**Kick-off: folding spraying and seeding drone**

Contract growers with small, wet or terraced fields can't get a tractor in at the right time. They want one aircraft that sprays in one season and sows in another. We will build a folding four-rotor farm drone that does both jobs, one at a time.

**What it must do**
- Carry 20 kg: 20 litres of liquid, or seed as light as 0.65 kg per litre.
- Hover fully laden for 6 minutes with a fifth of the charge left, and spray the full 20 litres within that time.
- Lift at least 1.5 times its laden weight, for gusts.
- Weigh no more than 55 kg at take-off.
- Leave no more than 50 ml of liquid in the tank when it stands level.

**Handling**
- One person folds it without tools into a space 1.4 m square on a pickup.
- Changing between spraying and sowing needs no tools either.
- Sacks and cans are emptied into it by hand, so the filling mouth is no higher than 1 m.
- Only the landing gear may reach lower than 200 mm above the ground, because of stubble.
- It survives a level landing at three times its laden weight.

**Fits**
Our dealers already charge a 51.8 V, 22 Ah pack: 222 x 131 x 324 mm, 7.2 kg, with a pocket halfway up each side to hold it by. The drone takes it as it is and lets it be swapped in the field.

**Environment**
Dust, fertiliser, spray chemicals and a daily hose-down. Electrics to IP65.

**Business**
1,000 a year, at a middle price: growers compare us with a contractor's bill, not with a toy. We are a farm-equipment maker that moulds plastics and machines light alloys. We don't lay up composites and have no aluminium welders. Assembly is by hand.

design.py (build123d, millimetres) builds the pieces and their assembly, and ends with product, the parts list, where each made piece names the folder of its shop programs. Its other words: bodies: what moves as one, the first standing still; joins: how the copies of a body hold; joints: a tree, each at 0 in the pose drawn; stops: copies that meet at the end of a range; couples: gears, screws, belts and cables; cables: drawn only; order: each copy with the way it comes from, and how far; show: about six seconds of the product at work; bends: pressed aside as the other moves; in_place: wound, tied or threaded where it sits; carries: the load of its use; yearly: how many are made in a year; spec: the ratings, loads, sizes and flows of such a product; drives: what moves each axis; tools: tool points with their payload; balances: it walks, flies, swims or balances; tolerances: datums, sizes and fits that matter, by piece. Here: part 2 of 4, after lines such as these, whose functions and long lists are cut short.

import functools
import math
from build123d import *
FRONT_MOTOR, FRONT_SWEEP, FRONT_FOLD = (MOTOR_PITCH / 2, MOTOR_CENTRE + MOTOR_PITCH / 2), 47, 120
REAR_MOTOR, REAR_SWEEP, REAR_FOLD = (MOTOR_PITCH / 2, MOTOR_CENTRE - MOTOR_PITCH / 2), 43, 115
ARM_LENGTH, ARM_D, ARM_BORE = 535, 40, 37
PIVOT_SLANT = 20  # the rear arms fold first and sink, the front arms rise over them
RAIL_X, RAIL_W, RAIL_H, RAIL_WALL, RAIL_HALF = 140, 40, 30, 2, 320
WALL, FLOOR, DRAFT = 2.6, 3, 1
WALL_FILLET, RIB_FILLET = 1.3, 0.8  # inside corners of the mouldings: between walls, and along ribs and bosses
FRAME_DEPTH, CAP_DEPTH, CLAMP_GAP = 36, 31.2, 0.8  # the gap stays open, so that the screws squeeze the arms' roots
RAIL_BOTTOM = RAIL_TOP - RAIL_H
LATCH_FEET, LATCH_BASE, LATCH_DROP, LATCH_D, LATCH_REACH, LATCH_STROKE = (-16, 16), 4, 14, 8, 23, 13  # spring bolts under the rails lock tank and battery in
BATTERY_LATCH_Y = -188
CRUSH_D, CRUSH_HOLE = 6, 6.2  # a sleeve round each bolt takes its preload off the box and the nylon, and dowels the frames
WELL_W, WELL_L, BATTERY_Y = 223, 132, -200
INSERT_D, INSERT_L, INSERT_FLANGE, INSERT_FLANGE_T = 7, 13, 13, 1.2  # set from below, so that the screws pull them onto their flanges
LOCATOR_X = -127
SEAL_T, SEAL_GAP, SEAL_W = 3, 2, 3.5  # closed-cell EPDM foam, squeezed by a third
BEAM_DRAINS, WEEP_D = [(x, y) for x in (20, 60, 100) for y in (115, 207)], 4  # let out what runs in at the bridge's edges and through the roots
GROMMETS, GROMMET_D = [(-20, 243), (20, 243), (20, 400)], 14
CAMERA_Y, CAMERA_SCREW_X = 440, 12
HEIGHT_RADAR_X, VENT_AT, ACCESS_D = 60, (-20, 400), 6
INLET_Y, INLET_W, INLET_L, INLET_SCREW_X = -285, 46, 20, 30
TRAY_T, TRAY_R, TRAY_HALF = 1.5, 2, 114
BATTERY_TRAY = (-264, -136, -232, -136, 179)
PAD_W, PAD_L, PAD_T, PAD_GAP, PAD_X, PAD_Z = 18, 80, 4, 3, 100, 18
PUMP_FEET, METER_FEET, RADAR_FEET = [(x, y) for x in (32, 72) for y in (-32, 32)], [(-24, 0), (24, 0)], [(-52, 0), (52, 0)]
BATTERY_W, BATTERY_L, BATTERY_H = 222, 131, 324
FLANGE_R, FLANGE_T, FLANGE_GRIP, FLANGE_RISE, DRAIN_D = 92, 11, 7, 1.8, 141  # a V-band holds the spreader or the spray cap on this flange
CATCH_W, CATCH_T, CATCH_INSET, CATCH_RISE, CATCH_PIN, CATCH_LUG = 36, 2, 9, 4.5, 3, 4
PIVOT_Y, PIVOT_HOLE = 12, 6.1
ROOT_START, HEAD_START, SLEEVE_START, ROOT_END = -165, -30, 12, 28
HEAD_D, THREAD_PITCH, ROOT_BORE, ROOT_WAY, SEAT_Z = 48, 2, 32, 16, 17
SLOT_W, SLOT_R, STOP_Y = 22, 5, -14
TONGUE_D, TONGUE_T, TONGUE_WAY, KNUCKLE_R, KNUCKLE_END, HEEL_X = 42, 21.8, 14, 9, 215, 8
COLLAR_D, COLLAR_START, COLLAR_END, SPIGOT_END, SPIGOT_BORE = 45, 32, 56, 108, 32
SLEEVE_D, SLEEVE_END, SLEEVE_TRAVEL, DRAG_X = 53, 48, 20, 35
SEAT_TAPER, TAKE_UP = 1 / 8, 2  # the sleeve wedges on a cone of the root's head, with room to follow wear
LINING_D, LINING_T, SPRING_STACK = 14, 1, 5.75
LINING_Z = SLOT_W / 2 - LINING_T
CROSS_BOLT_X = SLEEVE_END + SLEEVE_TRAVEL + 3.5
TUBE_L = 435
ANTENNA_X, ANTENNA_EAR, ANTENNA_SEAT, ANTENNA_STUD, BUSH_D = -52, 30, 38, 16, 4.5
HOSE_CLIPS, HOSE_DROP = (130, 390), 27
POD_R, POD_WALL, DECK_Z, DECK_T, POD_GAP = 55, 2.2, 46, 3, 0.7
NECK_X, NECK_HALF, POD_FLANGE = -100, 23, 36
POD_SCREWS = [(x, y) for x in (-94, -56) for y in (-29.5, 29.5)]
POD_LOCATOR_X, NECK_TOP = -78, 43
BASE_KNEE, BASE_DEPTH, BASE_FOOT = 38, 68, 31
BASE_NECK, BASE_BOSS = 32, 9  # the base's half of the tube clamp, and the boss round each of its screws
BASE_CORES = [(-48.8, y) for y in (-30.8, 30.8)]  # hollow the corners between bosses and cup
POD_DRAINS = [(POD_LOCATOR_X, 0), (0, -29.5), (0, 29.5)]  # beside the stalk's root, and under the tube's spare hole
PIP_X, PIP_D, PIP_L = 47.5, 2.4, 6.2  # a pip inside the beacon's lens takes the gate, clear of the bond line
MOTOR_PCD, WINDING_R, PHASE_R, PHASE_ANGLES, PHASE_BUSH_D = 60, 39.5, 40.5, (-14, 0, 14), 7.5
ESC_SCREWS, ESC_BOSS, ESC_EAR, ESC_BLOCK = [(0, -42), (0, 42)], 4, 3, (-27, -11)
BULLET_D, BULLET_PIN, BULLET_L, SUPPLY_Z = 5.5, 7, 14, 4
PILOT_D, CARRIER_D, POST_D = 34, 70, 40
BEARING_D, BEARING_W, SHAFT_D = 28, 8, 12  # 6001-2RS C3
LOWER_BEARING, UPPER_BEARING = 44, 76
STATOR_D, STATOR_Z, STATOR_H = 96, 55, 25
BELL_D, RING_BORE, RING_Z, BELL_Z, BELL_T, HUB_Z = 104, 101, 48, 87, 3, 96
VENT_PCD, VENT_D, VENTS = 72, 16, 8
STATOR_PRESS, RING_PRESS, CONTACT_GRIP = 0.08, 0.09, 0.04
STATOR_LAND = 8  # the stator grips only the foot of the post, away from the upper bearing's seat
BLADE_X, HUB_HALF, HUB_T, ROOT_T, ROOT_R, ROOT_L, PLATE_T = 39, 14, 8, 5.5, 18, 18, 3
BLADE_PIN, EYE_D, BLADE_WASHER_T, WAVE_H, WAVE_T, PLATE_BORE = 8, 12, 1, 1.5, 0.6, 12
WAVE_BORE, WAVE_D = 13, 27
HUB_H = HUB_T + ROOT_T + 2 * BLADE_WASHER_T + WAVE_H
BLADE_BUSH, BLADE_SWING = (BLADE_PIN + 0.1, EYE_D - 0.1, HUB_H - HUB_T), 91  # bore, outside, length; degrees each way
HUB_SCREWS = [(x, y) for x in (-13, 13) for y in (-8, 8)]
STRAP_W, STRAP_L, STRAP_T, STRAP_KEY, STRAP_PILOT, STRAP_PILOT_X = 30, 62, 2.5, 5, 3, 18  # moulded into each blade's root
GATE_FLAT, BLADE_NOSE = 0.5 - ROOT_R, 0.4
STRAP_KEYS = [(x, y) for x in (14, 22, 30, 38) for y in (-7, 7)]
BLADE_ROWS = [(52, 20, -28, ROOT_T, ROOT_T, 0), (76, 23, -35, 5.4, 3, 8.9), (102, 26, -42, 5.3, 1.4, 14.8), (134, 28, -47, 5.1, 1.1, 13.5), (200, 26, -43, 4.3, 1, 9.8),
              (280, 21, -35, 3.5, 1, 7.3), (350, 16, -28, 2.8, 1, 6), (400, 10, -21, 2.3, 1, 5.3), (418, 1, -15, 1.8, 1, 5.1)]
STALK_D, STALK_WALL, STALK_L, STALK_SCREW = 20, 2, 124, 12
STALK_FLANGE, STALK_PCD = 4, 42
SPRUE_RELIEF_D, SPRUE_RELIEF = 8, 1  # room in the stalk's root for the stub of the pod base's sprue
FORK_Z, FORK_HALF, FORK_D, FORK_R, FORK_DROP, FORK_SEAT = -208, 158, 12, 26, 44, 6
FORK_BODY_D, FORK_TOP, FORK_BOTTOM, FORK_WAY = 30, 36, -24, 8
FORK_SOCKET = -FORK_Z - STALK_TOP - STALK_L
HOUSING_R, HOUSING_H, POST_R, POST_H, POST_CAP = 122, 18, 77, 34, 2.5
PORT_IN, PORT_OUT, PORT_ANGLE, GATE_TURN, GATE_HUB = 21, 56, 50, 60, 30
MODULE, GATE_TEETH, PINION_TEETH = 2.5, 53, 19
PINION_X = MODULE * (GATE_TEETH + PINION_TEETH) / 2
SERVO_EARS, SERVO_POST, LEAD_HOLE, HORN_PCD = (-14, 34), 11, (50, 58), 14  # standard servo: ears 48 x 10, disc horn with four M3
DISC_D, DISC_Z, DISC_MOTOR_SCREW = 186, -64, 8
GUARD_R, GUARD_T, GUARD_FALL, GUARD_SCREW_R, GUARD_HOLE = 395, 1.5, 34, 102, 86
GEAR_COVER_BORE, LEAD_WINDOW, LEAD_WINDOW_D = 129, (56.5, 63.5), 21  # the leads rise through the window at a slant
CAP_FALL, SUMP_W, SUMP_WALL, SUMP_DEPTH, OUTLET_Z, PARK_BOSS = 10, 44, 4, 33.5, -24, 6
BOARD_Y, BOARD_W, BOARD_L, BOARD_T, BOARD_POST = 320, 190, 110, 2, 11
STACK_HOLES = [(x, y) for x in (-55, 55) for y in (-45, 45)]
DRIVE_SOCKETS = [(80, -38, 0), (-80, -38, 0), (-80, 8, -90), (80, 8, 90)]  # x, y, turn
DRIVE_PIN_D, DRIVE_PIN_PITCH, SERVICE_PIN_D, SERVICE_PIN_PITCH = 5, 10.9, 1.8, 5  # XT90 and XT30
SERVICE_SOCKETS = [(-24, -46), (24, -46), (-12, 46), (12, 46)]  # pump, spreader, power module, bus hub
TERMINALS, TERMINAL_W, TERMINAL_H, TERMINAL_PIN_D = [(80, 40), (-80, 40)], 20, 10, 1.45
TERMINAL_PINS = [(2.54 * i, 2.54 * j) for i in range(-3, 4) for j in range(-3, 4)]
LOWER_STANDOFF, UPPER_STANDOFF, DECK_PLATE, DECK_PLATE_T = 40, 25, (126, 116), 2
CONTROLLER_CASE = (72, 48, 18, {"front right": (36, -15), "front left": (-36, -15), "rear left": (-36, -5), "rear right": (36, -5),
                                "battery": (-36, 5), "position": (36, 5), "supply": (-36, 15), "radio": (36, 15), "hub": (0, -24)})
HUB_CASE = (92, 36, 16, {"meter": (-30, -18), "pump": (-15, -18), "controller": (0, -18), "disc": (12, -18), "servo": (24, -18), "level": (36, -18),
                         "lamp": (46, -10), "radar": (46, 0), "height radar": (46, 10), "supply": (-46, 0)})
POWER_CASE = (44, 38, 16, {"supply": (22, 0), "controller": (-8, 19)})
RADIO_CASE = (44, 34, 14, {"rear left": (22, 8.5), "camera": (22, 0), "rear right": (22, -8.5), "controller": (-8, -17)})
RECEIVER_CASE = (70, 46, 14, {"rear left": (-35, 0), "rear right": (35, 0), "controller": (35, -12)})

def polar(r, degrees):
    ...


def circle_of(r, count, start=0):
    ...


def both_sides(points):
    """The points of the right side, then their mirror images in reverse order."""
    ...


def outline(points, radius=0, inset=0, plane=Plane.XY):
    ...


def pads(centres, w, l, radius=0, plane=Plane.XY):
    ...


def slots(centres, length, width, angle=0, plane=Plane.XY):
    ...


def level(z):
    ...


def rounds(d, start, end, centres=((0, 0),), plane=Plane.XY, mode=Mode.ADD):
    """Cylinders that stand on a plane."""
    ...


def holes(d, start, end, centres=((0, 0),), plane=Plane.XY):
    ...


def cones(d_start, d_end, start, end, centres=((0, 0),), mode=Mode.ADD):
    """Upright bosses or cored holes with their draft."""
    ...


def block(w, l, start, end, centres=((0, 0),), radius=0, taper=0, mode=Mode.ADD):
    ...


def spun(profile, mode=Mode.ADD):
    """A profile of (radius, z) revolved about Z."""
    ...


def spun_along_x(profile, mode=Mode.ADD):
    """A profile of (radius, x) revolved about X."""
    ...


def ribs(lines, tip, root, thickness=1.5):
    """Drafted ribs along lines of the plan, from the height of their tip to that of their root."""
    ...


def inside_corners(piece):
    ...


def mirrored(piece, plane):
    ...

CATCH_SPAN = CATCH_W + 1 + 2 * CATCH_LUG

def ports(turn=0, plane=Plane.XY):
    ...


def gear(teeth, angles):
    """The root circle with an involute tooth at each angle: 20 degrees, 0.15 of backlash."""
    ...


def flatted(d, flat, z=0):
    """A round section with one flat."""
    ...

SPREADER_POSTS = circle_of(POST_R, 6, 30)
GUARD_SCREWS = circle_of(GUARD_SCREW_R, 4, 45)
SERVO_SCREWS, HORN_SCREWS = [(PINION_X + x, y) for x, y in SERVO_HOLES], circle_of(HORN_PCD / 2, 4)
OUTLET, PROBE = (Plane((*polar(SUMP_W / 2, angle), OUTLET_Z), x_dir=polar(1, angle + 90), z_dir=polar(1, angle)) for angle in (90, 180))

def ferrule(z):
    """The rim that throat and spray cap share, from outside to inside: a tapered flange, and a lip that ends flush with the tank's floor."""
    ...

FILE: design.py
def spray_cap_moulding():
    """A closed dish that falls to a sump; the boss under it takes the screw that parks it."""
    inner = SUMP_W - 2 * SUMP_WALL
    with BuildPart() as part:
        spun([(0, -CAP_FALL - WALL), (SUMP_W / 2, -CAP_FALL - WALL), *ferrule(0), (SUMP_W / 2, -CAP_FALL), (0, -CAP_FALL)])
        block(SUMP_W - 0.3, SUMP_W - 0.3, -SUMP_DEPTH, -CAP_FALL - 0.5, radius=9, taper=-0.55)
        block(inner, inner, FLOOR - SUMP_DEPTH, 0, radius=5, taper=-DRAFT, mode=Mode.SUBTRACT)
        cones(12, 12.4, -SUMP_DEPTH - PARK_BOSS, -SUMP_DEPTH)
        fillet(inside_corners(part.part).filter_by_position(Axis.Z, -SUMP_DEPTH, -CAP_FALL), WALL_FILLET)
        fillet(inside_corners(part.part), RIB_FILLET)
        holes(6, -SUMP_DEPTH - PARK_BOSS, -SUMP_DEPTH)
    return part.part


def make_spray_cap():
    with BuildPart() as part:
        add(spray_cap_moulding())
        for port in (OUTLET, PROBE):
            holes(12, -SUMP_WALL - 1, 1, plane=port)  # M12 x 1
    return part.part


def make_gate():
    """Drawn shut; its toothed sector faces the pinion over the whole turn."""
    step = 360 / GATE_TEETH
    with BuildPart() as part:
        extrude(gear(GATE_TEETH, [k * step for k in range(-round(GATE_TURN / step) - 2, 3)]), FLOOR)
        extrude(ports(-GATE_TURN), FLOOR, mode=Mode.SUBTRACT)
        holes(GATE_HUB, 0, FLOOR)
    return part.part


def make_pinion():
    with BuildPart() as part:
        extrude(gear(PINION_TEETH, [k * 360 / PINION_TEETH for k in range(PINION_TEETH)]), FLOOR)
        holes(6.1, 0, FLOOR)
        holes(3.2, 0, FLOOR, HORN_SCREWS)
    return part.part


def make_throat_gasket():
    """One is stuck on the throat and one on the spray cap."""
    return ring(DRAIN_D, 2 * FLANGE_R - 20, SEAL_T)


def make_spreader_disc():
    with BuildPart() as part:
        rounds(DISC_D, 0, 2.5)
        ribs(zip(circle_of(6, 6), circle_of(DISC_D / 2 - 2, 6)), 14, 2, 1.8)
        cones(DISC_D + 2, DISC_D - 10, 0, 15, mode=Mode.INTERSECT)
        cones(14, 13.4, 2, 18)
        fillet(inside_corners(part.part), WALL_FILLET)
        extrude(flatted(8, 3, 2.5), 16, mode=Mode.SUBTRACT)
        holes(4.5, 0, 3)
    return part.part


def make_gear_cover():
    """Lies on the housing's rim round the throat and keeps fingers off the gears."""
    with BuildPart() as part:
        add(ring(GEAR_COVER_BORE, 2 * HOUSING_R, TRAY_T))
        holes(14.4, 0, TRAY_T, SPREADER_POSTS)
        holes(3.4, 0, TRAY_T, GUARD_SCREWS)
        holes(LEAD_WINDOW_D, 0, TRAY_T, [LEAD_WINDOW])
    return part.part


GUARD_PROFILE = [(0, 0), (HOUSING_R + 2, 0), (GUARD_R - 36, 8 - GUARD_FALL), (GUARD_R - 10, -GUARD_FALL), (GUARD_R, -GUARD_FALL)]


def guard_opening():
    with BuildSketch() as sketch:
        Circle(GUARD_HOLE)
        with Locations((PINION_X - 6, sum(SERVO_EARS) / 2)):
            RectangleRounded(40, 66, 4)
    return sketch.sketch


def make_guard():
    """A shallow cone with a stepped rim that keeps seed out of the rotors."""
    with BuildPart() as part:
        spun(GUARD_PROFILE + [(r, z - GUARD_T) for r, z in reversed(GUARD_PROFILE)])
        extrude(guard_opening(), -GUARD_T, mode=Mode.SUBTRACT)
        holes(3.4, -GUARD_T, 0, GUARD_SCREWS)
    return part.part


# ---------------------------------------------------------------- fold and arm

def slot_end(fold):
    """Where the slot must end for the tongue's edge to stop on it."""
    cos, sin = polar(1, fold)
    return -(KNUCKLE_R - (HEAD_D / 2 - PIVOT_Y) * cos) / sin


def locator_ways(slant):
    """The locating screw comes from above, on the right side and, with the root turned over, on the left."""
    up, across = polar(1, slant)
    return [(0, across, up), (0, across, -up)]


def seat_radius(x):
    return HEAD_D / 2 - (x - SLEEVE_START) * SEAT_TAPER / 2


ROOT_PROFILE = [(ARM_D / 2 - 0.8, ROOT_START), (ARM_D / 2, ROOT_START + 0.8), (ARM_D / 2, HEAD_START - 4), (HEAD_D / 2, HEAD_START),
                *((seat_radius(x), x) for x in (SLEEVE_START, ROOT_END - 0.8)), (seat_radius(ROOT_END) - 0.4, ROOT_END)]
ROOT_FLOOR = HEAD_START - 6


def root(fold, slant):
    end = slot_end(fold)
    with BuildPart() as part:
        spun_along_x([*ROOT_PROFILE, (ROOT_WAY / 2, ROOT_END), (ROOT_WAY / 2, ROOT_FLOOR), (ROOT_BORE / 2, ROOT_FLOOR), (ROOT_BORE / 2, ROOT_START)])
        extrude(pads([(end + 30, 0)], 60, SLOT_W, SLOT_R, Plane.XZ.offset(-STOP_Y)), -HEAD_D, mode=Mode.SUBTRACT)
        for side in (-1, 1):
            block(2 * KNUCKLE_R, HEAD_D, side * SEAT_Z, side * HEAD_D, mode=Mode.SUBTRACT)
        holes(PIVOT_HOLE, -SEAT_Z, SEAT_Z, [(0, PIVOT_Y)])
        for direction in locator_ways(slant):
            holes(4, 0, ARM_D, plane=Plane((LOCATOR_X, 0, 0), z_dir=direction))
    return part.part


def make_front_root():
    return root(FRONT_FOLD, PIVOT_SLANT)


def make_rear_root():
    with BuildPart() as part:
        add(root(REAR_FOLD, -PIVOT_SLANT))
        for direction in locator_ways(-PIVOT_SLANT):
            holes(BUSH_D, -ARM_D, ARM_D, plane=Plane((ANTENNA_X, 0, 0), z_dir=direction))  # for the antennas' leads
    return part.part


def tongue_plan():
    with BuildSketch() as sketch:
        with BuildLine():
            knuckle = CenterArc((0, PIVOT_Y), KNUCKLE_R, 90, KNUCKLE_END - 90)
            Polyline(knuckle @ 1, (HEEL_X, STOP_Y), (COLLAR_START, STOP_Y), (COLLAR_START, PIVOT_Y + KNUCKLE_R + 1), (0, PIVOT_Y + KNUCKLE_R + 1), knuckle @ 0)
        make_face()
    return sketch.sketch


SPIGOT_R, SPIGOT_FLOOR = ARM_BORE / 2 - 0.1, COLLAR_START + 8
END_PROFILE = [(TONGUE_D / 2, -KNUCKLE_R - 1), (TONGUE_D / 2, COLLAR_START), (COLLAR_D / 2, COLLAR_START), (COLLAR_D / 2, COLLAR_END - 1.4), (COLLAR_D / 2 - 1.4, COLLAR_END),
               (SPIGOT_R, COLLAR_END), (SPIGOT_R, SPIGOT_END - 1), (SPIGOT_R - 1, SPIGOT_END)]


def make_arm_end():
    with BuildPart() as part:
        rounds(TONGUE_D, END_PROFILE[0][1], COLLAR_START, plane=Plane.YZ)
        extrude(tongue_plan(), TONGUE_T / 2, both=True, mode=Mode.INTERSECT)
        spun_along_x([(0, COLLAR_START), *END_PROFILE[2:], (0, SPIGOT_END)])
        holes(TONGUE_WAY, -KNUCKLE_R - 1, SPIGOT_END, plane=Plane.YZ)
        holes(SPIGOT_BORE, SPIGOT_FLOOR, SPIGOT_END, plane=Plane.YZ)
        holes(PIVOT_HOLE, -TONGUE_T, TONGUE_T, [(0, PIVOT_Y)])
        for side in (-1, 1):
            holes(LINING_D + 0.25, side * LINING_Z, side * TONGUE_T, [(0, PIVOT_Y)])
        holes(4.2, -ARM_D, ARM_D, [(CROSS_BOLT_X, 0)])
    return part.part


SLEEVE_PROFILE = [(SLEEVE_D / 2 - 0.8, SLEEVE_START), (SLEEVE_D / 2, SLEEVE_START + 0.8), (SLEEVE_D / 2, SLEEVE_END - 8), (SLEEVE_D / 2 - 2, SLEEVE_END)]
SLEEVE_SEAT = [(seat_radius(x), x) for x in (SLEEVE_START, ROOT_END + TAKE_UP)]


def make_lock_sleeve():
    """Runs on the arm end's M45 x 2 thread until its cone wedges on the root's head, which leaves no play there or at the pivot."""
    with BuildPart() as part:
        spun_along_x([*SLEEVE_PROFILE, (COLLAR_D / 2, SLEEVE_END), (COLLAR_D / 2, ROOT_END + TAKE_UP), *reversed(SLEEVE_SEAT)])
        holes(4, 0, SLEEVE_D, [(DRAG_X, 0)])
    return part.part


def make_arm_tube():
    with BuildPart() as part:
        rounds(ARM_D, 0, TUBE_L, plane=Plane.YZ)
        holes(ARM_BORE, 0, TUBE_L, plane=Plane.YZ)
        holes(4.2, -ARM_D, ARM_D, [(CROSS_BOLT_X - COLLAR_END, 0)])
        for direction in locator_ways(PIVOT_SLANT):
            holes(4.1, -ARM_D, ARM_D, plane=Plane((ARM_LENGTH + POD_LOCATOR_X - COLLAR_END, 0, 0), z_dir=direction))
    return part.part


def antenna_clamp_moulding():
    with BuildPart() as part:
        rounds(ARM_D + 6, -12, 12, plane=Plane.YZ)
        block(24, 2 * ANTENNA_EAR + 14, CLAMP_GAP, 4.5)
        block(22, 2 * ANTENNA_EAR + 12, CLAMP_GAP, ARM_D, radius=5, taper=DRAFT, mode=Mode.INTERSECT)
        cones(15, 14.4, ARM_D / 2 - 2, ANTENNA_SEAT)
        holes(ARM_D, -12, 12, plane=Plane.YZ)
        cones(6, 6.7, 0, ANTENNA_SEAT, mode=Mode.SUBTRACT)
        holes(4.5, 0, 5, [(0, ANTENNA_EAR)])
        cones(9, 8.6, 4, 11, [(0, -ANTENNA_EAR)])
        cones(3, 3.2, 0, 11, [(0, -ANTENNA_EAR)], Mode.SUBTRACT)
    return part.part


def make_antenna_clamp():
    """Two like halves: each one's bolt runs into the other's boss."""
    with BuildPart() as part:
        add(antenna_clamp_moulding())
        holes(8, 0, ANTENNA_SEAT)  # M8
        holes(4, 0, 11, [(0, -ANTENNA_EAR)])
    return part.part


# ---------------------------------------------------------------- pod, motor and propeller

def pod_flange(start, end, taper=0):
    block(-NECK_X - 30, 2 * POD_FLANGE, start, end, [(NECK_X / 2 - 15, 0)], 6, taper)


def pod_neck(height, flange, taper):
    """The half of the tube clamp: a box with a flange on each side."""
    block(-NECK_X - 30, 2 * NECK_HALF + 2, POD_GAP, height, [(NECK_X / 2 - 15, 0)], 6, taper)
    pod_flange(POD_GAP, POD_GAP + flange, taper)


def neck_pocket(height, taper):
    """Leaves three saddles for the tube."""
    width = 2 * (NECK_HALF + 1 - POD_WALL)
    with BuildSketch(level(POD_GAP)) as pockets:
        with Locations((NECK_X + 11.6, 0)):
            Rectangle(18, width)
        with Locations((NECK_X + 43.2, 0)):
            Rectangle(40, width)
        Circle(POD_R, mode=Mode.SUBTRACT)
        fillet(pockets.vertices(), 2)
    extrude(pockets.sketch, height - POD_GAP, taper=taper, mode=Mode.SUBTRACT)


MOTOR_SCREWS = circle_of(MOTOR_PCD / 2, 4, 45)
PHASE_HOLES = [polar(PHASE_R, angle) for angle in PHASE_ANGLES]
ESC_SEAT = DECK_Z - DECK_T - ESC_BOSS


def motor_mount_casting(stock=0):
    with BuildPart() as part:
        cones(2 * POD_R, 2 * POD_R - 3, POD_GAP, DECK_Z + stock)
        pod_neck(NECK_TOP, 7, 2)
        cones(2 * (POD_R - POD_WALL), 2 * (POD_R - POD_WALL) - 3, POD_GAP, DECK_Z - DECK_T, mode=Mode.SUBTRACT)
        fillet(part.faces().filter_by(Plane.XY).sort_by_distance((0, 0, DECK_Z - DECK_T))[0].edges(), 1.5)
        cones(6.6, 7.4, ESC_SEAT, DECK_Z - DECK_T, ESC_SCREWS)
        neck_pocket(NECK_TOP - POD_WALL, 2)
        cones(7, 8.2, ARM_D / 2 - 1, NECK_TOP - 1, [(POD_LOCATOR_X, 0)])
        holes(ARM_D, NECK_X - 1, -POD_R + 12, plane=Plane.YZ)
    return part.part


def make_motor_mount():
    with BuildPart() as part:
        add(motor_mount_casting())
        holes(PILOT_D, DECK_Z - DECK_T, DECK_Z)
        holes(4.5, DECK_Z - DECK_T, DECK_Z, MOTOR_SCREWS)
        holes(PHASE_BUSH_D, DECK_Z - DECK_T, DECK_Z, PHASE_HOLES)
        holes(3, ESC_SEAT, DECK_Z, ESC_SCREWS)
        holes(4, 0, 8, POD_SCREWS)
        for d, start in ((4, 0), (4.2, NECK_TOP - 12)):
            holes(d, start, NECK_TOP, [(POD_LOCATOR_X, 0)])
    return part.part


def base_profile(inset=0):
    return [(0, POD_GAP), (POD_R - inset, POD_GAP), (POD_R - 1.5 - inset, BASE_KNEE - inset / 3), (BASE_FOOT - inset / 2, BASE_DEPTH - inset), (0, BASE_DEPTH - inset)]


def beacon_window(bond_line=0):
    """Narrows toward the outside, so that the lens can't drop out."""
    window = outline([(33, -7), (45, -21), (50, -7), (50, 7), (45, 21), (33, 7)], 2, bond_line, level(BASE_KNEE - 4))
    return extrude(window, BASE_DEPTH - BASE_KNEE + 4, taper=DRAFT, mode=Mode.PRIVATE)


STALK_SCREWS = circle_of(STALK_PCD / 2, 3, 60)


def base_pockets():
    """Leave a boss of the neck's full depth round each screw, and four saddles for the tube: the end wall, two ribs and the cup's wall."""
    with BuildSketch(level(POD_GAP)) as pockets:
        with Locations((NECK_X / 2, 0)):
            Rectangle(-NECK_X - 2 * WALL, 2 * (POD_FLANGE - POD_WALL))
        Circle(POD_R, mode=Mode.SUBTRACT)
        for x, y in POD_SCREWS:
            inward, out = math.copysign(1, POD_LOCATOR_X - x), math.copysign(1, y)
            with Locations((x + inward * (BASE_BOSS - POD_WALL) / 2, 0)):
                Rectangle(POD_WALL, 2 * POD_FLANGE, mode=Mode.SUBTRACT)
            with Locations((x - inward * BASE_BOSS / 2, y + out * BASE_BOSS / 2)):
                Rectangle(2 * BASE_BOSS, 2 * BASE_BOSS, mode=Mode.SUBTRACT)
        fillet(pockets.vertices(), 1.8)
    return pockets.sketch


def make_pod_base():
    """Drawn upside down, unlike the mount that it closes."""
    with BuildPart() as part:
        spun(base_profile())
        pod_flange(POD_GAP, BASE_NECK, DRAFT)
        spun(base_profile(POD_WALL), Mode.SUBTRACT)
        extrude(base_pockets(), BASE_NECK - WALL - POD_GAP, taper=DRAFT, mode=Mode.SUBTRACT)
        cones(5.6, 4.8, POD_GAP, BASE_NECK - WALL, BASE_CORES, Mode.SUBTRACT)
        cones(6, 6.4, BASE_DEPTH - 13, BASE_DEPTH - 1, STALK_SCREWS)
        holes(ARM_D, NECK_X - 1, -POD_R + 12, plane=Plane.YZ)
        fillet(inside_corners(part.part), POD_WALL / 2)
        add(beacon_window(), mode=Mode.SUBTRACT)
        cones(2.3, 2.5, BASE_DEPTH - 11, BASE_DEPTH, STALK_SCREWS, Mode.SUBTRACT)
        cones(5.1, 4.5, POD_GAP, BASE_NECK, POD_SCREWS, Mode.SUBTRACT)
        holes(WEEP_D, 0, BASE_DEPTH, POD_DRAINS)
    return part.part


def make_beacon_lens():
    with BuildPart() as part:
        spun(base_profile())
        spun(base_profile(POD_WALL), Mode.SUBTRACT)
        add(beacon_window(0.1), mode=Mode.INTERSECT)
        cones(PIP_D, PIP_D + 0.3, BASE_KNEE, BASE_KNEE + PIP_L, [(PIP_X, 0)])
    return part.part


def make_pod_gasket():
    with BuildPart() as part:
        rounds(2 * POD_R, 0, 2)
        pod_flange(0, 2)
        holes(2 * (POD_R - SEAL_W), 0, 2)
        block(-NECK_X, ARM_D, 0, 2, [(NECK_X / 2, 0)], mode=Mode.SUBTRACT)
        holes(4.5, 0, 2, POD_SCREWS)
    return part.part


CARRIER_TOP = UPPER_BEARING + BEARING_W
CARRIER_PROFILE = [(PILOT_D / 2 - 0.55, LOWER_BEARING), (PILOT_D / 2 - 0.05, LOWER_BEARING + 0.5), (PILOT_D / 2 - 0.05, DECK_Z), (CARRIER_D / 2, DECK_Z), (CARRIER_D / 2, DECK_Z + 4.5), (CARRIER_D / 2 - 1.5, DECK_Z + 6),
                   (POST_D / 2 + 2, DECK_Z + 6), (POST_D / 2 + 2, STATOR_Z), ((POST_D + STATOR_PRESS) / 2, STATOR_Z), ((POST_D + STATOR_PRESS) / 2, STATOR_Z + STATOR_LAND),
                   (POST_D / 2 - 0.05, STATOR_Z + STATOR_LAND + 1), (POST_D / 2 - 0.05, CARRIER_TOP - 1), (POST_D / 2 - 0.6, CARRIER_TOP)]
CARRIER_BORE, BEARING_SEAT = BEARING_D - 3, BEARING_D - 0.02  # N7


def make_stator_carrier():
    seat, bore = BEARING_SEAT / 2, CARRIER_BORE / 2
    inside = [(seat + 0.4, CARRIER_TOP), (seat, CARRIER_TOP - 0.4), (seat, UPPER_BEARING), (bore, UPPER_BEARING),
              (bore, LOWER_BEARING + BEARING_W), (seat, LOWER_BEARING + BEARING_W), (seat, LOWER_BEARING + 0.4), (seat + 0.4, LOWER_BEARING)]
    with BuildPart() as part:
        spun(CARRIER_PROFILE + inside)
        holes(4, DECK_Z, DECK_Z + 6, MOTOR_SCREWS)
    return part.part


BELL_PROFILE = [(RING_BORE / 2 - 0.4, BELL_Z - 6), ((RING_BORE + RING_PRESS) / 2, BELL_Z - 5), ((RING_BORE + RING_PRESS) / 2, BELL_Z), (BELL_D / 2, BELL_Z), (BELL_D / 2, BELL_Z + BELL_T - 1),
                (BELL_D / 2 - 1, BELL_Z + BELL_T), (26, BELL_Z + BELL_T), (21, HUB_Z)]
BELL_RECESS, BELL_BORE = RING_BORE - 5, SHAFT_D - 0.03
VENT_HOLES = circle_of(VENT_PCD / 2, VENTS, 180 / VENTS)


def make_bell():
    with BuildPart() as part:
        spun([(0, BELL_Z), (BELL_RECESS / 2, BELL_Z), (BELL_RECESS / 2, BELL_PROFILE[0][1]), *BELL_PROFILE, (0, HUB_Z)])
        holes(BELL_BORE, BELL_Z, HUB_Z)
        holes(VENT_D, BELL_Z, HUB_Z, VENT_HOLES)
        holes(4, BELL_Z, HUB_Z, HUB_SCREWS)
    return part.part


SHAFT_START, SHAFT_HEAD = LOWER_BEARING + 0.5, 16
SHAFT_PROFILE = [(SHAFT_D / 2 - 0.5, SHAFT_START), (SHAFT_D / 2, SHAFT_START + 1), (SHAFT_D / 2, HUB_Z), (SHAFT_HEAD / 2 - 0.05, HUB_Z),
                 (SHAFT_HEAD / 2 - 0.05, HUB_Z + 2.5), (SHAFT_HEAD / 2 - 0.55, HUB_Z + 3)]


def make_motor_shaft():
    """Its head takes the thrust and centres the hub."""
    with BuildPart() as part:
        spun([(0, SHAFT_START), *SHAFT_PROFILE, (0, HUB_Z + 3)])
        holes(5, SHAFT_START, SHAFT_START + 11)
        holes(4.2, SHAFT_START, SHAFT_START + 14)
    return part.part


def ring(bore, outside, length):
    with BuildPart() as part:
        rounds(outside, 0, length)
        holes(bore, 0, length)
    return part.part


SPACER_BORE, SPACER_D = SHAFT_D + 0.2, 16
SPACER_L, SHIM_L = UPPER_BEARING - LOWER_BEARING - BEARING_W, BELL_Z - CARRIER_TOP
SPACER_R, SHOULDER_R = (SPACER_BORE + SPACER_D) / 4, (CARRIER_BORE + BEARING_D) / 4
SPACER_BAND, SHOULDER_BAND = 0.02, 0.03  # plus or minus, on the length between the bearings


def make_bearing_spacer():
    return ring(SPACER_BORE, SPACER_D, SPACER_L)


def make_bell_shim():
    return ring(SPACER_BORE, SPACER_D, SHIM_L)


BLADE_PIVOTS, HUB_BLOCK = both_sides([(BLADE_X, 0)]), 2 * (BLADE_X - ROOT_R) - 0.8


def hub_plan():
    return slots([(0, 0)], 2 * (BLADE_X + HUB_HALF), 2 * HUB_HALF)


def make_blade_hub():
    """The middle block spaces the plate, and stops the blades at a right angle."""
    with BuildPart() as part:
        extrude(hub_plan(), HUB_T)
        block(HUB_BLOCK, 2 * HUB_HALF, HUB_T, HUB_H)
        holes(SHAFT_HEAD, 0, HUB_H)
        holes(4.5, 0, HUB_H, HUB_SCREWS)
        holes(BLADE_PIN, 0, HUB_T, BLADE_PIVOTS)
    return part.part


def make_blade_bush():
    """Spaces hub and plate, and passes the blade's 5 kN of pull to a shoulder screw that is fitted in both."""
    return ring(*BLADE_BUSH)


def make_hub_plate():
    with BuildPart() as part:
        extrude(hub_plan(), PLATE_T)
        holes(PLATE_BORE, 0, PLATE_T)
        holes(4.5, 0, PLATE_T, HUB_SCREWS)
        holes(BLADE_PIN, 0, PLATE_T, BLADE_PIVOTS)
    return part.part


def blade_section(x, leading, trailing, thickness, land, angle):
    """A flat-bottomed airfoil with a round nose, and an upright land at its trailing edge."""
    def point(share, height):
        y = leading + (trailing - leading) * share
        return y, height + y * math.tan(math.radians(angle))

    back = [point(share, land / 2 + (thickness - land) * rise) for share, rise in ((0, 0), (0.1, 0.62), (0.32, 1), (0.65, 0.7), (1, 0))]
    with BuildSketch(Plane.YZ.offset(x)) as sketch:
        with BuildLine():
            add(Edge.make_spline([Vector(p) for p in back], parameters=[0, 0.14, 0.36, 0.67, 1]))
            Polyline(back[-1], point(1, -land / 2), point(0, -land / 2))
            Bezier(point(0, -land / 2), (leading + (2 * BLADE_NOSE if angle else 0), point(0, 0)[1]), back[0])
        make_face()
    return sketch.sketch


def make_root_strap():
    """The blade's eye: it alone bears on the bush, at 110 MPa net, and the nylon is keyed through its eight holes."""
    with BuildPart() as part:
        extrude(slots([((STRAP_L - STRAP_W) / 2, 0)], STRAP_L, STRAP_W), STRAP_T)
        holes(EYE_D, 0, STRAP_T)
        holes(STRAP_KEY, 0, STRAP_T, STRAP_KEYS)
        holes(STRAP_PILOT, 0, STRAP_T, [(STRAP_PILOT_X, 0)])
    return part.part


IN_BLADE = Pos(0, 0, -STRAP_T / 2)


def blade_outside():
    """The mould's two pins hold the strap by their shoulders; the gate is cut off on a flat of the heel."""
    x, leading, trailing = BLADE_ROWS[0][:3]
    with BuildPart() as part:
        loft([blade_section(*row) for row in BLADE_ROWS])
        extrude(outline([(0, -ROOT_R), (ROOT_L, -ROOT_R), (x, trailing), (x, leading), (ROOT_L, ROOT_R), (0, ROOT_R)]), ROOT_T / 2, both=True)
        rounds(2 * ROOT_R, -ROOT_T / 2, ROOT_T / 2)
        split(bisect_by=Plane.YZ.offset(GATE_FLAT))
        for d, centre in ((EYE_D, (0, 0)), (STRAP_PILOT, (STRAP_PILOT_X, 0))):
            holes(d, -ROOT_T, ROOT_T, [centre])
            for side in (-1, 1):
                holes(d + 2, side * STRAP_T / 2, side * ROOT_T, [centre])
    return part.part


def make_anticlockwise_blade():
    with BuildPart() as part:
        add(blade_outside())
        add(IN_BLADE * make_root_strap(), mode=Mode.SUBTRACT)
    return part.part


def make_clockwise_blade():
    return mirrored(make_anticlockwise_blade(), Plane.XZ)


# ---------------------------------------------------------------- stalk and fork

def make_stalk_root():
    """A soft socket that lets the stalk yield to a knock; drawn flange down."""
    with BuildPart() as part:
        spun([(0, 0), (27, 0), (26.8, STALK_FLANGE), (14.5, STALK_FLANGE), (13.5, STALK_FLANGE + 2 * STALK_SCREW), (0, STALK_FLANGE + 2 * STALK_SCREW)])
        holes(STALK_D - 0.3, STALK_FLANGE, STALK_FLANGE + 2 * STALK_SCREW)
        holes(3.2, 0, STALK_FLANGE, STALK_SCREWS)
        holes(SPRUE_RELIEF_D, 0, SPRUE_RELIEF)
        holes(3.2, 0, STALK_D, [(0, STALK_FLANGE + STALK_SCREW)], Plane.YZ)
    return part.part


def make_stalk_ring():
    with BuildPart() as part:
        add(ring(30, 53, 2))
        holes(3.4, 0, 2, STALK_SCREWS)
    return part.part


def make_stalk():
    with BuildPart() as part:
        add(ring(STALK_D - 2 * STALK_WALL, STALK_D, STALK_L))
        holes(2.4, 0, STALK_D, [(0, STALK_SCREW)], Plane.YZ)
    return part.part


FORK_PROFILE = [(FORK_BODY_D / 2 - 1, FORK_BOTTOM), (FORK_BODY_D / 2, FORK_BOTTOM + 1), (FORK_BODY_D / 2, FORK_TOP - 6), (FORK_BODY_D / 2 - 3, FORK_TOP)]


def make_fork_body():
    """Takes the stalk above, the drip valve below and a fork tube on each side; stalk and tubes are bonded in."""
    with BuildPart() as part:
        spun([(0, FORK_WAY), (5.1, FORK_WAY - 3.06), (5.1, FORK_BOTTOM), *FORK_PROFILE, (0, FORK_TOP)])
        holes(STALK_D + 0.25, FORK_SOCKET, FORK_TOP)
        holes(12, FORK_BOTTOM, FORK_BOTTOM + 14)
        holes(8, -FORK_SEAT, FORK_SEAT, plane=Plane.YZ)
        for side in (-1, 1):
            holes(FORK_D + 0.1, side * FORK_SEAT, side * FORK_BODY_D, plane=Plane.YZ)
    return part.part


def make_fork_tube():
    with BuildPart() as part:
        with BuildLine(Plane.XZ) as path:
            FilletPolyline((FORK_SEAT, 0), (FORK_HALF, 0), (FORK_HALF, -FORK_DROP), radius=FORK_R)
        with BuildSketch(Plane.YZ.offset(FORK_SEAT)):
            Circle(FORK_D / 2)
            Circle(FORK_D / 2 - 1.5, mode=Mode.SUBTRACT)
        sweep(path=path.line)
    return part.part

# ---------------------------------------------------------------- electronics

def make_distribution_board():
    with BuildPart() as part:
        block(BOARD_W, BOARD_L, 0, BOARD_T)
        holes(3.2, 0, BOARD_T, STACK_HOLES)
        holes(DRIVE_PIN_D, 0, BOARD_T, [(x + dx, y + dy) for x, y, turn in DRIVE_SOCKETS for dx, dy in circle_of(DRIVE_PIN_PITCH / 2, 2, turn)])
        holes(SERVICE_PIN_D, 0, BOARD_T, [(x + dx, y) for x, y in SERVICE_SOCKETS for dx, _ in circle_of(SERVICE_PIN_PITCH / 2, 2)])
        holes(TERMINAL_PIN_D, 0, BOARD_T, [(x + dx, y + dy) for x, y in TERMINALS for dx, dy in TERMINAL_PINS])
    return part.part


def make_deck_plate():
    """Narrow enough for the drives' plugs and the terminals to be reached beside it."""
    with BuildPart() as part:
        block(*DECK_PLATE, 0, DECK_PLATE_T, radius=8)
        holes(3.4, 0, DECK_PLATE_T, STACK_HOLES)
    return part.part


# ---------------------------------------------------------------- bought parts

def headed(d, length, head, key):
    with BuildPart() as part:
        spun([(0, -length), (d / 2, -length), (d / 2, 0), *head, (0, head[-1][1])])
        extrude(outline(circle_of(key / math.sqrt(3), 6), plane=level(head[-1][1])), -head[-1][1] / 2, mode=Mode.SUBTRACT)
    return part.part


@functools.cache
def make_cap_screw(d, length):
    across, key = {3: (5.5, 2.5), 4: (7, 3), 5: (8.5, 4), 6: (10, 5)}[d]
    return headed(d, length, [(across / 2, 0), (across / 2, d)], key)


@functools.cache
def make_button_screw(d, length):
    across, key = {3: (5.7, 2), 4: (7.6, 2.5), 5: (9.5, 3), 8: (14, 5)}[d]
    return headed(d, length, [(across / 2, 0), (across / 2, 0.1 * d), (0.4 * across, 0.35 * d), (0.24 * across, 0.55 * d)], key)


@functools.cache
def make_tapping_screw(d, length):
    with BuildPart() as part:
        spun([(0, -length), (0.1 * d, -length), (d / 2, 0.8 * d - length), (d / 2, 0), (0.95 * d, 0), (0.95 * d, d / 2), (0.6 * d, 0.83 * d), (0, 0.83 * d)])
        for w, l in ((d, d / 5), (d / 5, d)):
            block(w, l, 0.4 * d, d, mode=Mode.SUBTRACT)
    return part.part


def make_washer_screw(length):
    """M4, from the underside of its captive washer."""
    return headed(4, length - 1, [(6, 0), (6, 1), (3.5, 1), (3.5, 5)], 3)


def make_cover_screw():
    """ISO 7380-2 M3 x 10: its flange bridges the slot in the nose cover's lug."""
    return headed(3, 10, [(3.45, 0), (3.45, 0.7), (2.6, 0.7), (2.2, 1.2), (1.4, 1.65)], 2)


SHOULDER_L, SHOULDER_THREAD = HUB_H + PLATE_T, 11


def make_blade_bolt():
    """ISO 7379: an f9 shoulder in the H7 holes of hub and plate."""
    with BuildPart() as part:
        add(headed(BLADE_PIN - 0.03, SHOULDER_L, [(6.5, 0), (6.5, 5.5)], 4))
        rounds(6, -SHOULDER_L - SHOULDER_THREAD, -SHOULDER_L)
    return part.part


def make_wing_screw():
    with BuildPart() as part:
        spun([(0, -6), (2.5, -6), (2.5, 0), (5.5, 0), (4.5, 6.5), (0, 6.5)])
        extrude(outline(both_sides([(4, 1), (13, 6), (12, 13), (3, 6)]), 1.5, plane=Plane.XZ), 1.2, both=True)
    return part.part


def make_drag_screw():
    """Its nylon tip rides on the arm end's thread, so that the sleeve can't shake loose."""
    with BuildPart() as part:
        spun([(0, -4), (1.25, -4), (1.25, -3.2), (2, -3.2), (2, 0), (0, 0)])
        extrude(outline(circle_of(1.15, 6)), -1.8, mode=Mode.SUBTRACT)
    return part.part


@functools.cache
def make_lock_nut(d):
    flats, body, height = {4: (7, 3.2, 5), 5: (8, 4.7, 6.2), 6: (10, 5.2, 7)}[d]
    with BuildPart() as part:
        extrude(outline(circle_of(flats / math.sqrt(3), 6)), body)
        cones(0.94 * flats, 0.8 * flats, body, height)
        holes(d, 0, height)
    return part.part


def make_insert(d, length):
    with BuildPart() as part:
        rounds(d + 1, -length, 0)
        holes(d, -length, 0)
    return part.part


def make_clamp_insert():
    with BuildPart() as part:
        spun([(2.5, 0), (INSERT_FLANGE / 2, 0), (INSERT_FLANGE / 2, INSERT_FLANGE_T), (INSERT_D / 2 + 0.04, INSERT_FLANGE_T), (INSERT_D / 2 + 0.04, INSERT_L), (2.5, INSERT_L)])
    return part.part


def make_catch_pin():
    with BuildPart() as part:
        rounds(CATCH_PIN, 0, CATCH_SPAN)
        chamfer(part.edges().filter_by(GeomType.CIRCLE), 0.3)
    return part.part


def make_latch_body():
    """Hangs from its flange; the bolt points to -X."""
    with BuildPart() as part:
        block(20, 44, -LATCH_BASE, 0, [(4, 0)], 4)
        block(32, 16, -LATCH_DROP, 0, [(10, 0)])
        rounds(16, -6, 26, [(0, -LATCH_DROP)], Plane.YZ)
        holes(LATCH_D + 0.1, -6, 26, [(0, -LATCH_DROP)], Plane.YZ)
        holes(4.5, -LATCH_BASE, 0, [(0, y) for y in LATCH_FEET])
    return part.part


def make_latch_bolt():
    """Pulled out by its knob against the spring, it stays out after a quarter turn."""
    with BuildPart() as part:
        spun_along_x([(0, -LATCH_REACH), (LATCH_D / 2 - 1, -LATCH_REACH), (LATCH_D / 2, 2 - LATCH_REACH), (LATCH_D / 2, 26), (6, 26), (6, 36), (10, 39), (10, 43), (8, 45), (0, 45)])
    return part.part


def make_band_clamp():
    """From the tank's underside; its V draws the two flanges onto the gasket, and its lever lies shut past centre."""
    reach = FLANGE_GRIP - 1
    low, rise, r = ferrule(-SEAL_GAP)[2][1], FLANGE_RISE * reach / FLANGE_GRIP, FLANGE_R
    with BuildPart() as part:
        spun([(r - reach, low - rise - 0.6), (r + 1.6, low - 0.4), (r + 1.6, FLANGE_T + 0.4), (r - reach, FLANGE_T + rise + 0.6),
              (r - reach, FLANGE_T + rise), (r, FLANGE_T), (r + 1, FLANGE_T - 0.2), (r + 1, low + 0.2), (r, low), (r - reach, low - rise)])
        extrude(outline([(r - 1, -22), (r + 9, -18), (r + 11, 4), (r + 2, 52), (r - 1, 51), (r + 5, 12), (r + 0.4, 12), (r + 1.3, 0), (r + 0.6, -11)], plane=level(low + 1)), FLANGE_T - low - 2)
    return part.part


def make_standoff(length):
    with BuildPart() as part:
        extrude(outline(circle_of(3.2, 6)), length)
        rounds(3, -7, 0)
        holes(3, length - 8, length)
    return part.part


def make_bearing_inner_ring():
    return ring(SHAFT_D, 17.1, BEARING_W)


def make_bearing_outer_ring():
    return ring(17.2, BEARING_D, BEARING_W)


def make_shaft_washer():
    return ring(5.3, 15, 2)


def make_clamp_washer():
    return ring(5.3, 15, 1.2)


def make_crush_sleeve():
    return ring(4.2, CRUSH_D, RAIL_H - RAIL_WALL + FLOOR)


def make_blade_washer():
    return ring(EYE_D + 0.2, 2 * HUB_HALF, BLADE_WASHER_T)


def make_blade_spring():
    """Three nested wave washers press the friction washers, which hold a blade where it is set, and give as the blade cones."""
    rise = (WAVE_H - WAVE_T) / 2 + 0.1
    rims = [Edge.make_spline([Vector(*polar(r, angle), rise * math.cos(math.radians(3 * angle)) - WAVE_T / 2) for angle in range(0, 360, 15)], periodic=True) for r in (WAVE_BORE / 2, WAVE_D / 2)]
    with BuildPart() as part:
        add(Solid.extrude(Face.make_surface_from_curves(*rims), (0, 0, WAVE_T)))
    return part.part


def make_hinge_lining():
    """The two are picked to fill the coated slot within 0.03 and are bonded at the rim, so that the bolt has no gap to close."""
    return ring(6.2, LINING_D, LINING_T)


def make_hinge_spring():
    """Two packs, rim to rim, so that their bores bear on root and nut; they press the linings, whose drag holds an unlocked arm."""
    return ring(6.2, 12.5, SPRING_STACK)


def make_stator():
    """36 wound teeth on a laminated yoke."""
    with BuildPart() as part:
        rounds(STATOR_D, STATOR_Z, STATOR_Z + STATOR_H)
        with BuildSketch(level(STATOR_Z)):
            with PolarLocations(STATOR_D / 2, 36, 5):
                Rectangle(4, 1.8)
        extrude(amount=STATOR_H, mode=Mode.SUBTRACT)
        revolve(pads([(WINDING_R, STATOR_Z + STATOR_H / 2)], 12, STATOR_H + 5, 2, Plane.XZ), Axis.Z)
        holes(POST_D, STATOR_Z, STATOR_Z + STATOR_H)
    return part.part


def make_magnet_ring():
    """A steel ring with 42 magnets."""
    with BuildPart() as part:
        rounds(BELL_D, STATOR_Z, STATOR_Z + STATOR_H)
        holes(STATOR_D + 1, STATOR_Z, STATOR_Z + STATOR_H)
        with BuildSketch(level(STATOR_Z)):
            with PolarLocations(STATOR_D / 2, 42):
                Rectangle(6, 1.2)
        extrude(amount=STATOR_H, mode=Mode.SUBTRACT)
        spun([(RING_BORE / 2, RING_Z), (BELL_D / 2, RING_Z), (BELL_D / 2, BELL_Z), (RING_BORE / 2, BELL_Z)])
    return part.part


ESC_Z = DECK_Z - DECK_T - 16
SUPPLY_SOCKETS, PHASE_SOCKETS, SIGNAL_SOCKET_Y = [(0, SUPPLY_Z), (0, -SUPPLY_Z)], [(y, 0) for _, y in PHASE_HOLES], 9


def make_speed_controller():
    """Its aluminium case lies against the deck and hangs on its own two ears; the motor's screws and their key pass through it untouched."""
    back, front = ESC_BLOCK
    with BuildPart() as part:
        block(64, 72, ESC_Z, DECK_Z - DECK_T, radius=12)
        extrude(slots([(0, 0)], 94, 10, 90, level(ESC_SEAT)), -ESC_EAR)
        holes(20, ESC_Z, DECK_Z)
        holes(9, ESC_Z, DECK_Z, MOTOR_SCREWS)
        holes(3.4, ESC_Z, DECK_Z, ESC_SCREWS)
        block(front - back, 30, -9, ESC_Z, [((back + front) / 2, 0)], 1.5)
        holes(BULLET_D, back, back + BULLET_PIN, SUPPLY_SOCKETS, Plane.YZ)
        holes(BULLET_D, front - BULLET_PIN, front, PHASE_SOCKETS, Plane.YZ)
        block(2, 5, -3, 3, [(back, SIGNAL_SOCKET_Y)], mode=Mode.SUBTRACT)
        rounds(16, 0, ESC_Z, [(0, -26), (0, 26)])
        block(8, 20, ESC_Z - 3, ESC_Z, [(26, 0)], 2)
    return part.part


def make_bullet_plug():
    """Slim enough to be drawn through seals, rail and fold on its finished lead."""
    with BuildPart() as part:
        rounds(BULLET_D + CONTACT_GRIP, -BULLET_PIN, 0)
        rounds(7, 0, BULLET_L)
    return part.part


BATTERY_Z = RAIL_BOTTOM - BATTERY_TRAY[-1] + TRAY_T + PAD_GAP


def make_battery():
    pocket = RAIL_BOTTOM - TRAY_T - LATCH_DROP - LATCH_D / 2 - BATTERY_Z
    with BuildPart() as part:
        block(BATTERY_W, BATTERY_L, 0, BATTERY_H, radius=8)
        chamfer(part.edges().group_by(Axis.Z)[-1], 5)
        chamfer(part.edges().group_by(Axis.Z)[0], 2)
        with BuildSketch(level(BATTERY_H - 36)):
            Rectangle(BATTERY_W, BATTERY_L)
            RectangleRounded(BATTERY_W - 2, BATTERY_L - 2, 7, mode=Mode.SUBTRACT)
        extrude(amount=1.5, mode=Mode.SUBTRACT)
        block(6, 3, 12, BATTERY_H - 60, [(x, y * BATTERY_L / 2) for x in (-92, 92) for y in (-1, 1)], mode=Mode.SUBTRACT)
        block(130, 84, BATTERY_H - 18, BATTERY_H, radius=12, mode=Mode.SUBTRACT)
        block(18, 14, pocket, pocket + 12, both_sides([(BATTERY_W / 2, BATTERY_LATCH_Y - BATTERY_Y)]), mode=Mode.SUBTRACT)
        block(30, 3, BATTERY_H, BATTERY_H + 2, both_sides([(87, y) for y in (-22, 22, 34, 46)]), 1)
        bow = both_sides([(58, 4), (66, -2), (84, -2), (66, 14)])
        extrude(outline([(x, BATTERY_H + z) for x, z in bow], plane=Plane.XZ), 12, both=True)
        rounds(14, BATTERY_H, BATTERY_H + 1.5, [(-88, -40)])
        block(8, 4, BATTERY_H, BATTERY_H + 0.6, [(x, -52) for x in (-60, -48, -36, -24)])
    return part.part


def make_battery_socket():
    with BuildPart() as part:
        block(2 * INLET_SCREW_X + 10, INLET_L + 4, 0, 2, radius=4)
        block(INLET_W, INLET_L, -49, 4, radius=4)
        block(INLET_W - 4, INLET_L - 4, -10, 4, radius=3, mode=Mode.SUBTRACT)
        holes(3.2, 0, 2, both_sides([(INLET_SCREW_X, 0)]))
    return part.part


def make_battery_plug():
    with BuildPart() as part:
        block(INLET_W - 4, INLET_L - 4 + CONTACT_GRIP, -10, 4, radius=3)
        block(INLET_W, INLET_L, 4, 22, radius=4)
    return part.part


def socket(w, l, height):
    with BuildPart() as part:
        block(w, l, 0, height, radius=l / 4)
        block(w - 2, l - 2, height / 3, height, radius=l / 5, mode=Mode.SUBTRACT)
    return part.part


def plug(w, l, height):
    with BuildPart() as part:
        block(w - 2, l - 2 + CONTACT_GRIP, height / 3, height, radius=l / 5)
        block(w, l, height, 2 * height, radius=l / 4)
    return part.part


XT90, XT30 = (22, 11, 15), (11, 6, 9)


def make_drive_socket():
    return socket(*XT90)


def make_drive_plug():
    return plug(*XT90)


def make_drive_fuse():
    with BuildPart() as part:
        block(20, 9, 0.5, 7.5)
        block(5, 10, 0, 8, [(-7.5, 0), (7.5, 0)])
    return part.part


def make_service_socket():
    return socket(*XT30)


def make_service_plug():
    return plug(*XT30)


def make_power_terminal():
    with BuildPart() as part:
        block(TERMINAL_W, TERMINAL_W, 0, TERMINAL_H)
        holes(8, 1, TERMINAL_H)
    return part.part


def make_cable_lug():
    with BuildPart() as part:
        extrude(slots([(4, 0)], 24, 16), 2)
        rounds(11, 11, 26, [(0, 5)], Plane.YZ)
        holes(8.4, 0, 2)
    return part.part


def module(w, l, height, sockets):
    with BuildPart() as part:
        block(w, l, 0, height, radius=3)
        chamfer(part.edges().group_by(Axis.Z)[-1], 1.2)
        block(7, 7, height / 2 - 2.5, height / 2 + 2.5, sockets.values(), mode=Mode.SUBTRACT)
    return part.part


def make_flight_controller():
    return module(*CONTROLLER_CASE)


def make_bus_hub():
    return module(*HUB_CASE)


def make_power_module():
    return module(*POWER_CASE)


def make_radio_receiver():
    return module(*RADIO_CASE)


def make_satellite_receiver():
    return module(*RECEIVER_CASE)


SOCKET_BACK, PLUG_END = -12, 32


def make_spreader_socket():
    with BuildPart() as part:
        spun([(0, SOCKET_BACK), (7, SOCKET_BACK), (7, 0), (10, 0), (10, 2), (8, 2), (8, 10), (6, 10), (6, 2), (0, 2)])
    return part.part


def make_spreader_plug():
    with BuildPart() as part:
        rounds(12 + CONTACT_GRIP, 2, 10)
        spun([(0, 10), (9.5, 10), (9.5, 22), (7.5, PLUG_END), (0, PLUG_END)])
    return part.part


def make_access_plug():
    with BuildPart() as part:
        spun([(0, -FLOOR), (ACCESS_D / 2 + 0.04, -FLOOR), (ACCESS_D / 2 + 0.04, 0), (4.5, 0), (3.5, 1), (0, 1)])
    return part.part


def make_bay_vent():
    """Its membrane lets the barometer breathe and keeps water out."""
    with BuildPart() as part:
        spun([(0, -4), (7.5, -4), (9, -2.5), (9, 0), (GROMMET_D / 2 - 0.05, 0), (GROMMET_D / 2 - 0.05, FLOOR), (4, FLOOR), (4, -2), (0, -2)])
    return part.part


def make_rail_plug():
    with BuildPart() as part:
        block(RAIL_W, RAIL_H, 0, 3, radius=2)
        chamfer(part.edges().group_by(Axis.Z)[-1], 1)
        block(RAIL_W - 2 * RAIL_WALL, RAIL_H - 2 * RAIL_WALL, -7, 0, radius=1)
        block(RAIL_W - 4 * RAIL_WALL, RAIL_H - 4 * RAIL_WALL, -7, 0, mode=Mode.SUBTRACT)
    return part.part


def make_grommet():
    with BuildPart() as part:
        spun([(5, -2), (9.5, -2), (9.5, 0), (GROMMET_D / 2, 0), (GROMMET_D / 2, FLOOR), (9.5, FLOOR), (9.5, FLOOR + 2), (5, FLOOR + 2)])
    return part.part


def make_lead_bush(outside, bore):
    with BuildPart() as part:
        spun([(bore / 2, -3), (outside / 2 + 0.05, -3), (outside / 2 + 0.05, 0), (outside / 2 + 0.9, 0), (outside / 2 + 0.9, 1), (bore / 2, 1)])
    return part.part


def make_camera():
    with BuildPart() as part:
        block(36, 30, -28, 0, radius=5)
        rounds(18, -24, -14, [(0, -15)], Plane.XZ)
        holes(12, -24, -22, [(0, -15)], Plane.XZ)
        holes(3, -7, 0, both_sides([(CAMERA_SCREW_X, 0)]))
    return part.part


def make_radar():
    with BuildPart() as part:
        block(118, 18, 0, 7, radius=4)
        extrude(pads([(0, 38)], 88, 72, 8, Plane.XZ), 9, both=True)
        holes(4, 0, 7, RADAR_FEET)
    return part.part


def make_height_radar():
    """Looks down past the guard's rim."""
    with BuildPart() as part:
        block(52, 44, -16, 0, radius=6)
        chamfer(part.edges().group_by(Axis.Z)[0], 3)
        holes(3, -7, 0, both_sides([(CAMERA_SCREW_X, 0)]))
    return part.part


def make_level_switch():
    with BuildPart() as part:
        spun([(0, -11), (5, -6), (6, -6), (6, 0), (7, 0), (7, 16), (0, 16)])
        extrude(outline(circle_of(9.8, 6)), 6)
    return part.part


def make_position_antenna():
    with BuildPart() as part:
        spun([(0, -ANTENNA_STUD), (4, -ANTENNA_STUD), (4, 0), (16, 0), (17, 4), (16, 22), (10, 42), (9, 70), (6, 74), (0, 74)])
    return part.part


def make_radio_antenna():
    with BuildPart() as part:
        spun([(0, -ANTENNA_STUD), (4, -ANTENNA_STUD), (4, 0), (11, 0), (10, 22), (6, 36), (5, 114), (3, 117), (0, 117)])
    return part.part


PUMP_AXIS = 27


def make_pump_body():
    """123 x 76 x 52 with its rotor; inlet toward -Y, outlet toward +Y."""
    with BuildPart() as part:
        block(56, 76, 0, 7, [(52, 0)], 5)
        extrude(pads([(0, PUMP_AXIS)], 50, 50, 8, Plane.YZ.offset(-18)), 42)
        rounds(48, 24, 84, [(0, PUMP_AXIS)], Plane.YZ)
        rounds(18, -38, 38, [(0, PUMP_AXIS)], Plane.XZ)
        holes(7, -38, 38, [(0, PUMP_AXIS)], Plane.XZ)
        holes(8.1, 40, 84, [(0, PUMP_AXIS)], Plane.YZ)
        holes(4, 0, 7, PUMP_FEET)
    return part.part


def make_pump_rotor():
    with BuildPart() as part:
        rounds(8, 40, 85, plane=Plane.YZ)
        rounds(44, 84.5, 105, plane=Plane.YZ)
        holes(7, 102, 105, circle_of(14, 6), Plane.YZ)
    return part.part


def make_flow_meter():
    with BuildPart() as part:
        extrude(slots([(0, 0)], 60, 14), 7)
        rounds(36, 0, 38)
        rounds(15, -28, 28, [(0, PUMP_AXIS)], Plane.XZ)
        holes(6, -28, 28, [(0, PUMP_AXIS)], Plane.XZ)
        holes(4, 0, 7, METER_FEET)
    return part.part


def make_hose_tee():
    """The run along X, the branch toward -Z."""
    with BuildPart() as part:
        rounds(15, -20, 20, plane=Plane.YZ)
        rounds(14, -20, 0)
        holes(6.5, -20, 20, plane=Plane.YZ)
        holes(6, -20, 0)
    return part.part


TEE_X, TEE_SEAT = RAIL_X, RAIL_X - TRAY_HALF - TRAY_T


def make_bulkhead_tee():
    """Its branch goes through the tray's wall."""
    with BuildPart() as part:
        add(make_hose_tee())
        extrude(outline(circle_of(9.8, 6), plane=level(-TEE_SEAT)), TEE_SEAT - 19)
        rounds(14, -TEE_SEAT - 8, -TEE_SEAT)
        holes(6, -TEE_SEAT - 8, 0)
    return part.part


def make_bulkhead_nut():
    with BuildPart() as part:
        extrude(outline(circle_of(9.8, 6)), 4)
        holes(14, 0, 4)
    return part.part


def make_hose_coupler():
    with BuildPart() as part:
        spun([(3, -18), (7.5, -18), (7.5, -5), (6, -3), (6, 3), (7.5, 5), (7.5, 18), (3, 18)])
    return part.part


def make_hose_clip():
    with BuildPart() as part:
        rounds(ARM_D + 2.4, -4, 4, plane=Plane.YZ)
        rounds(12.6, -4, 4, [(0, -HOSE_DROP)], Plane.YZ)
        holes(ARM_D, -4, 4, plane=Plane.YZ)
        holes(8.6, -4, 4, [(0, -HOSE_DROP)], Plane.YZ)
    return part.part


def make_outlet_strainer():
    with BuildPart() as part:
        extrude(outline(circle_of(9.8, 6)), 6)
        rounds(16, 6, 22)
        rounds(12, -6, 0)
        rounds(10, -26, -6)
        holes(8, -26, 22)
    return part.part


VALVE_INLET = -28


def make_drip_valve():
    with BuildPart() as part:
        spun([(0, -34), (14, -34), (17, -30), (17, -18), (14, -16), (14, 0), (6, 0), (6, 10), (0, 10)])
        rounds(13, VALVE_INLET, 0, [(0, -9)], Plane.YZ)
        rounds(15, -17, 14, [(VALVE_INLET, 0)])
        holes(6.5, -13, 14, [(0, 0), (VALVE_INLET, 0)])
        holes(6, VALVE_INLET, 0, [(0, -9)], Plane.YZ)
    return part.part


def make_nozzle_body():
    with BuildPart() as part:
        spun([(3, -12), (7, -12), (7, -4), (10, -4), (10, 12), (8, 15), (FORK_D / 2 + 0.5, 15), (FORK_D / 2 - 0.04, 14), (FORK_D / 2 - 0.04, 0), (3, 0)])
    return part.part


def make_nozzle_cap():
    with BuildPart() as part:
        spun([(0, -22), (3, -22), (5, -17), (11, -16), (12, -4), (0, -4)])
        block(34, 4, -15, -5)
        holes(14, -12, -4)
        holes(1.5, -22, -12)
        block(12, 1.2, -22, -20, mode=Mode.SUBTRACT)
    return part.part
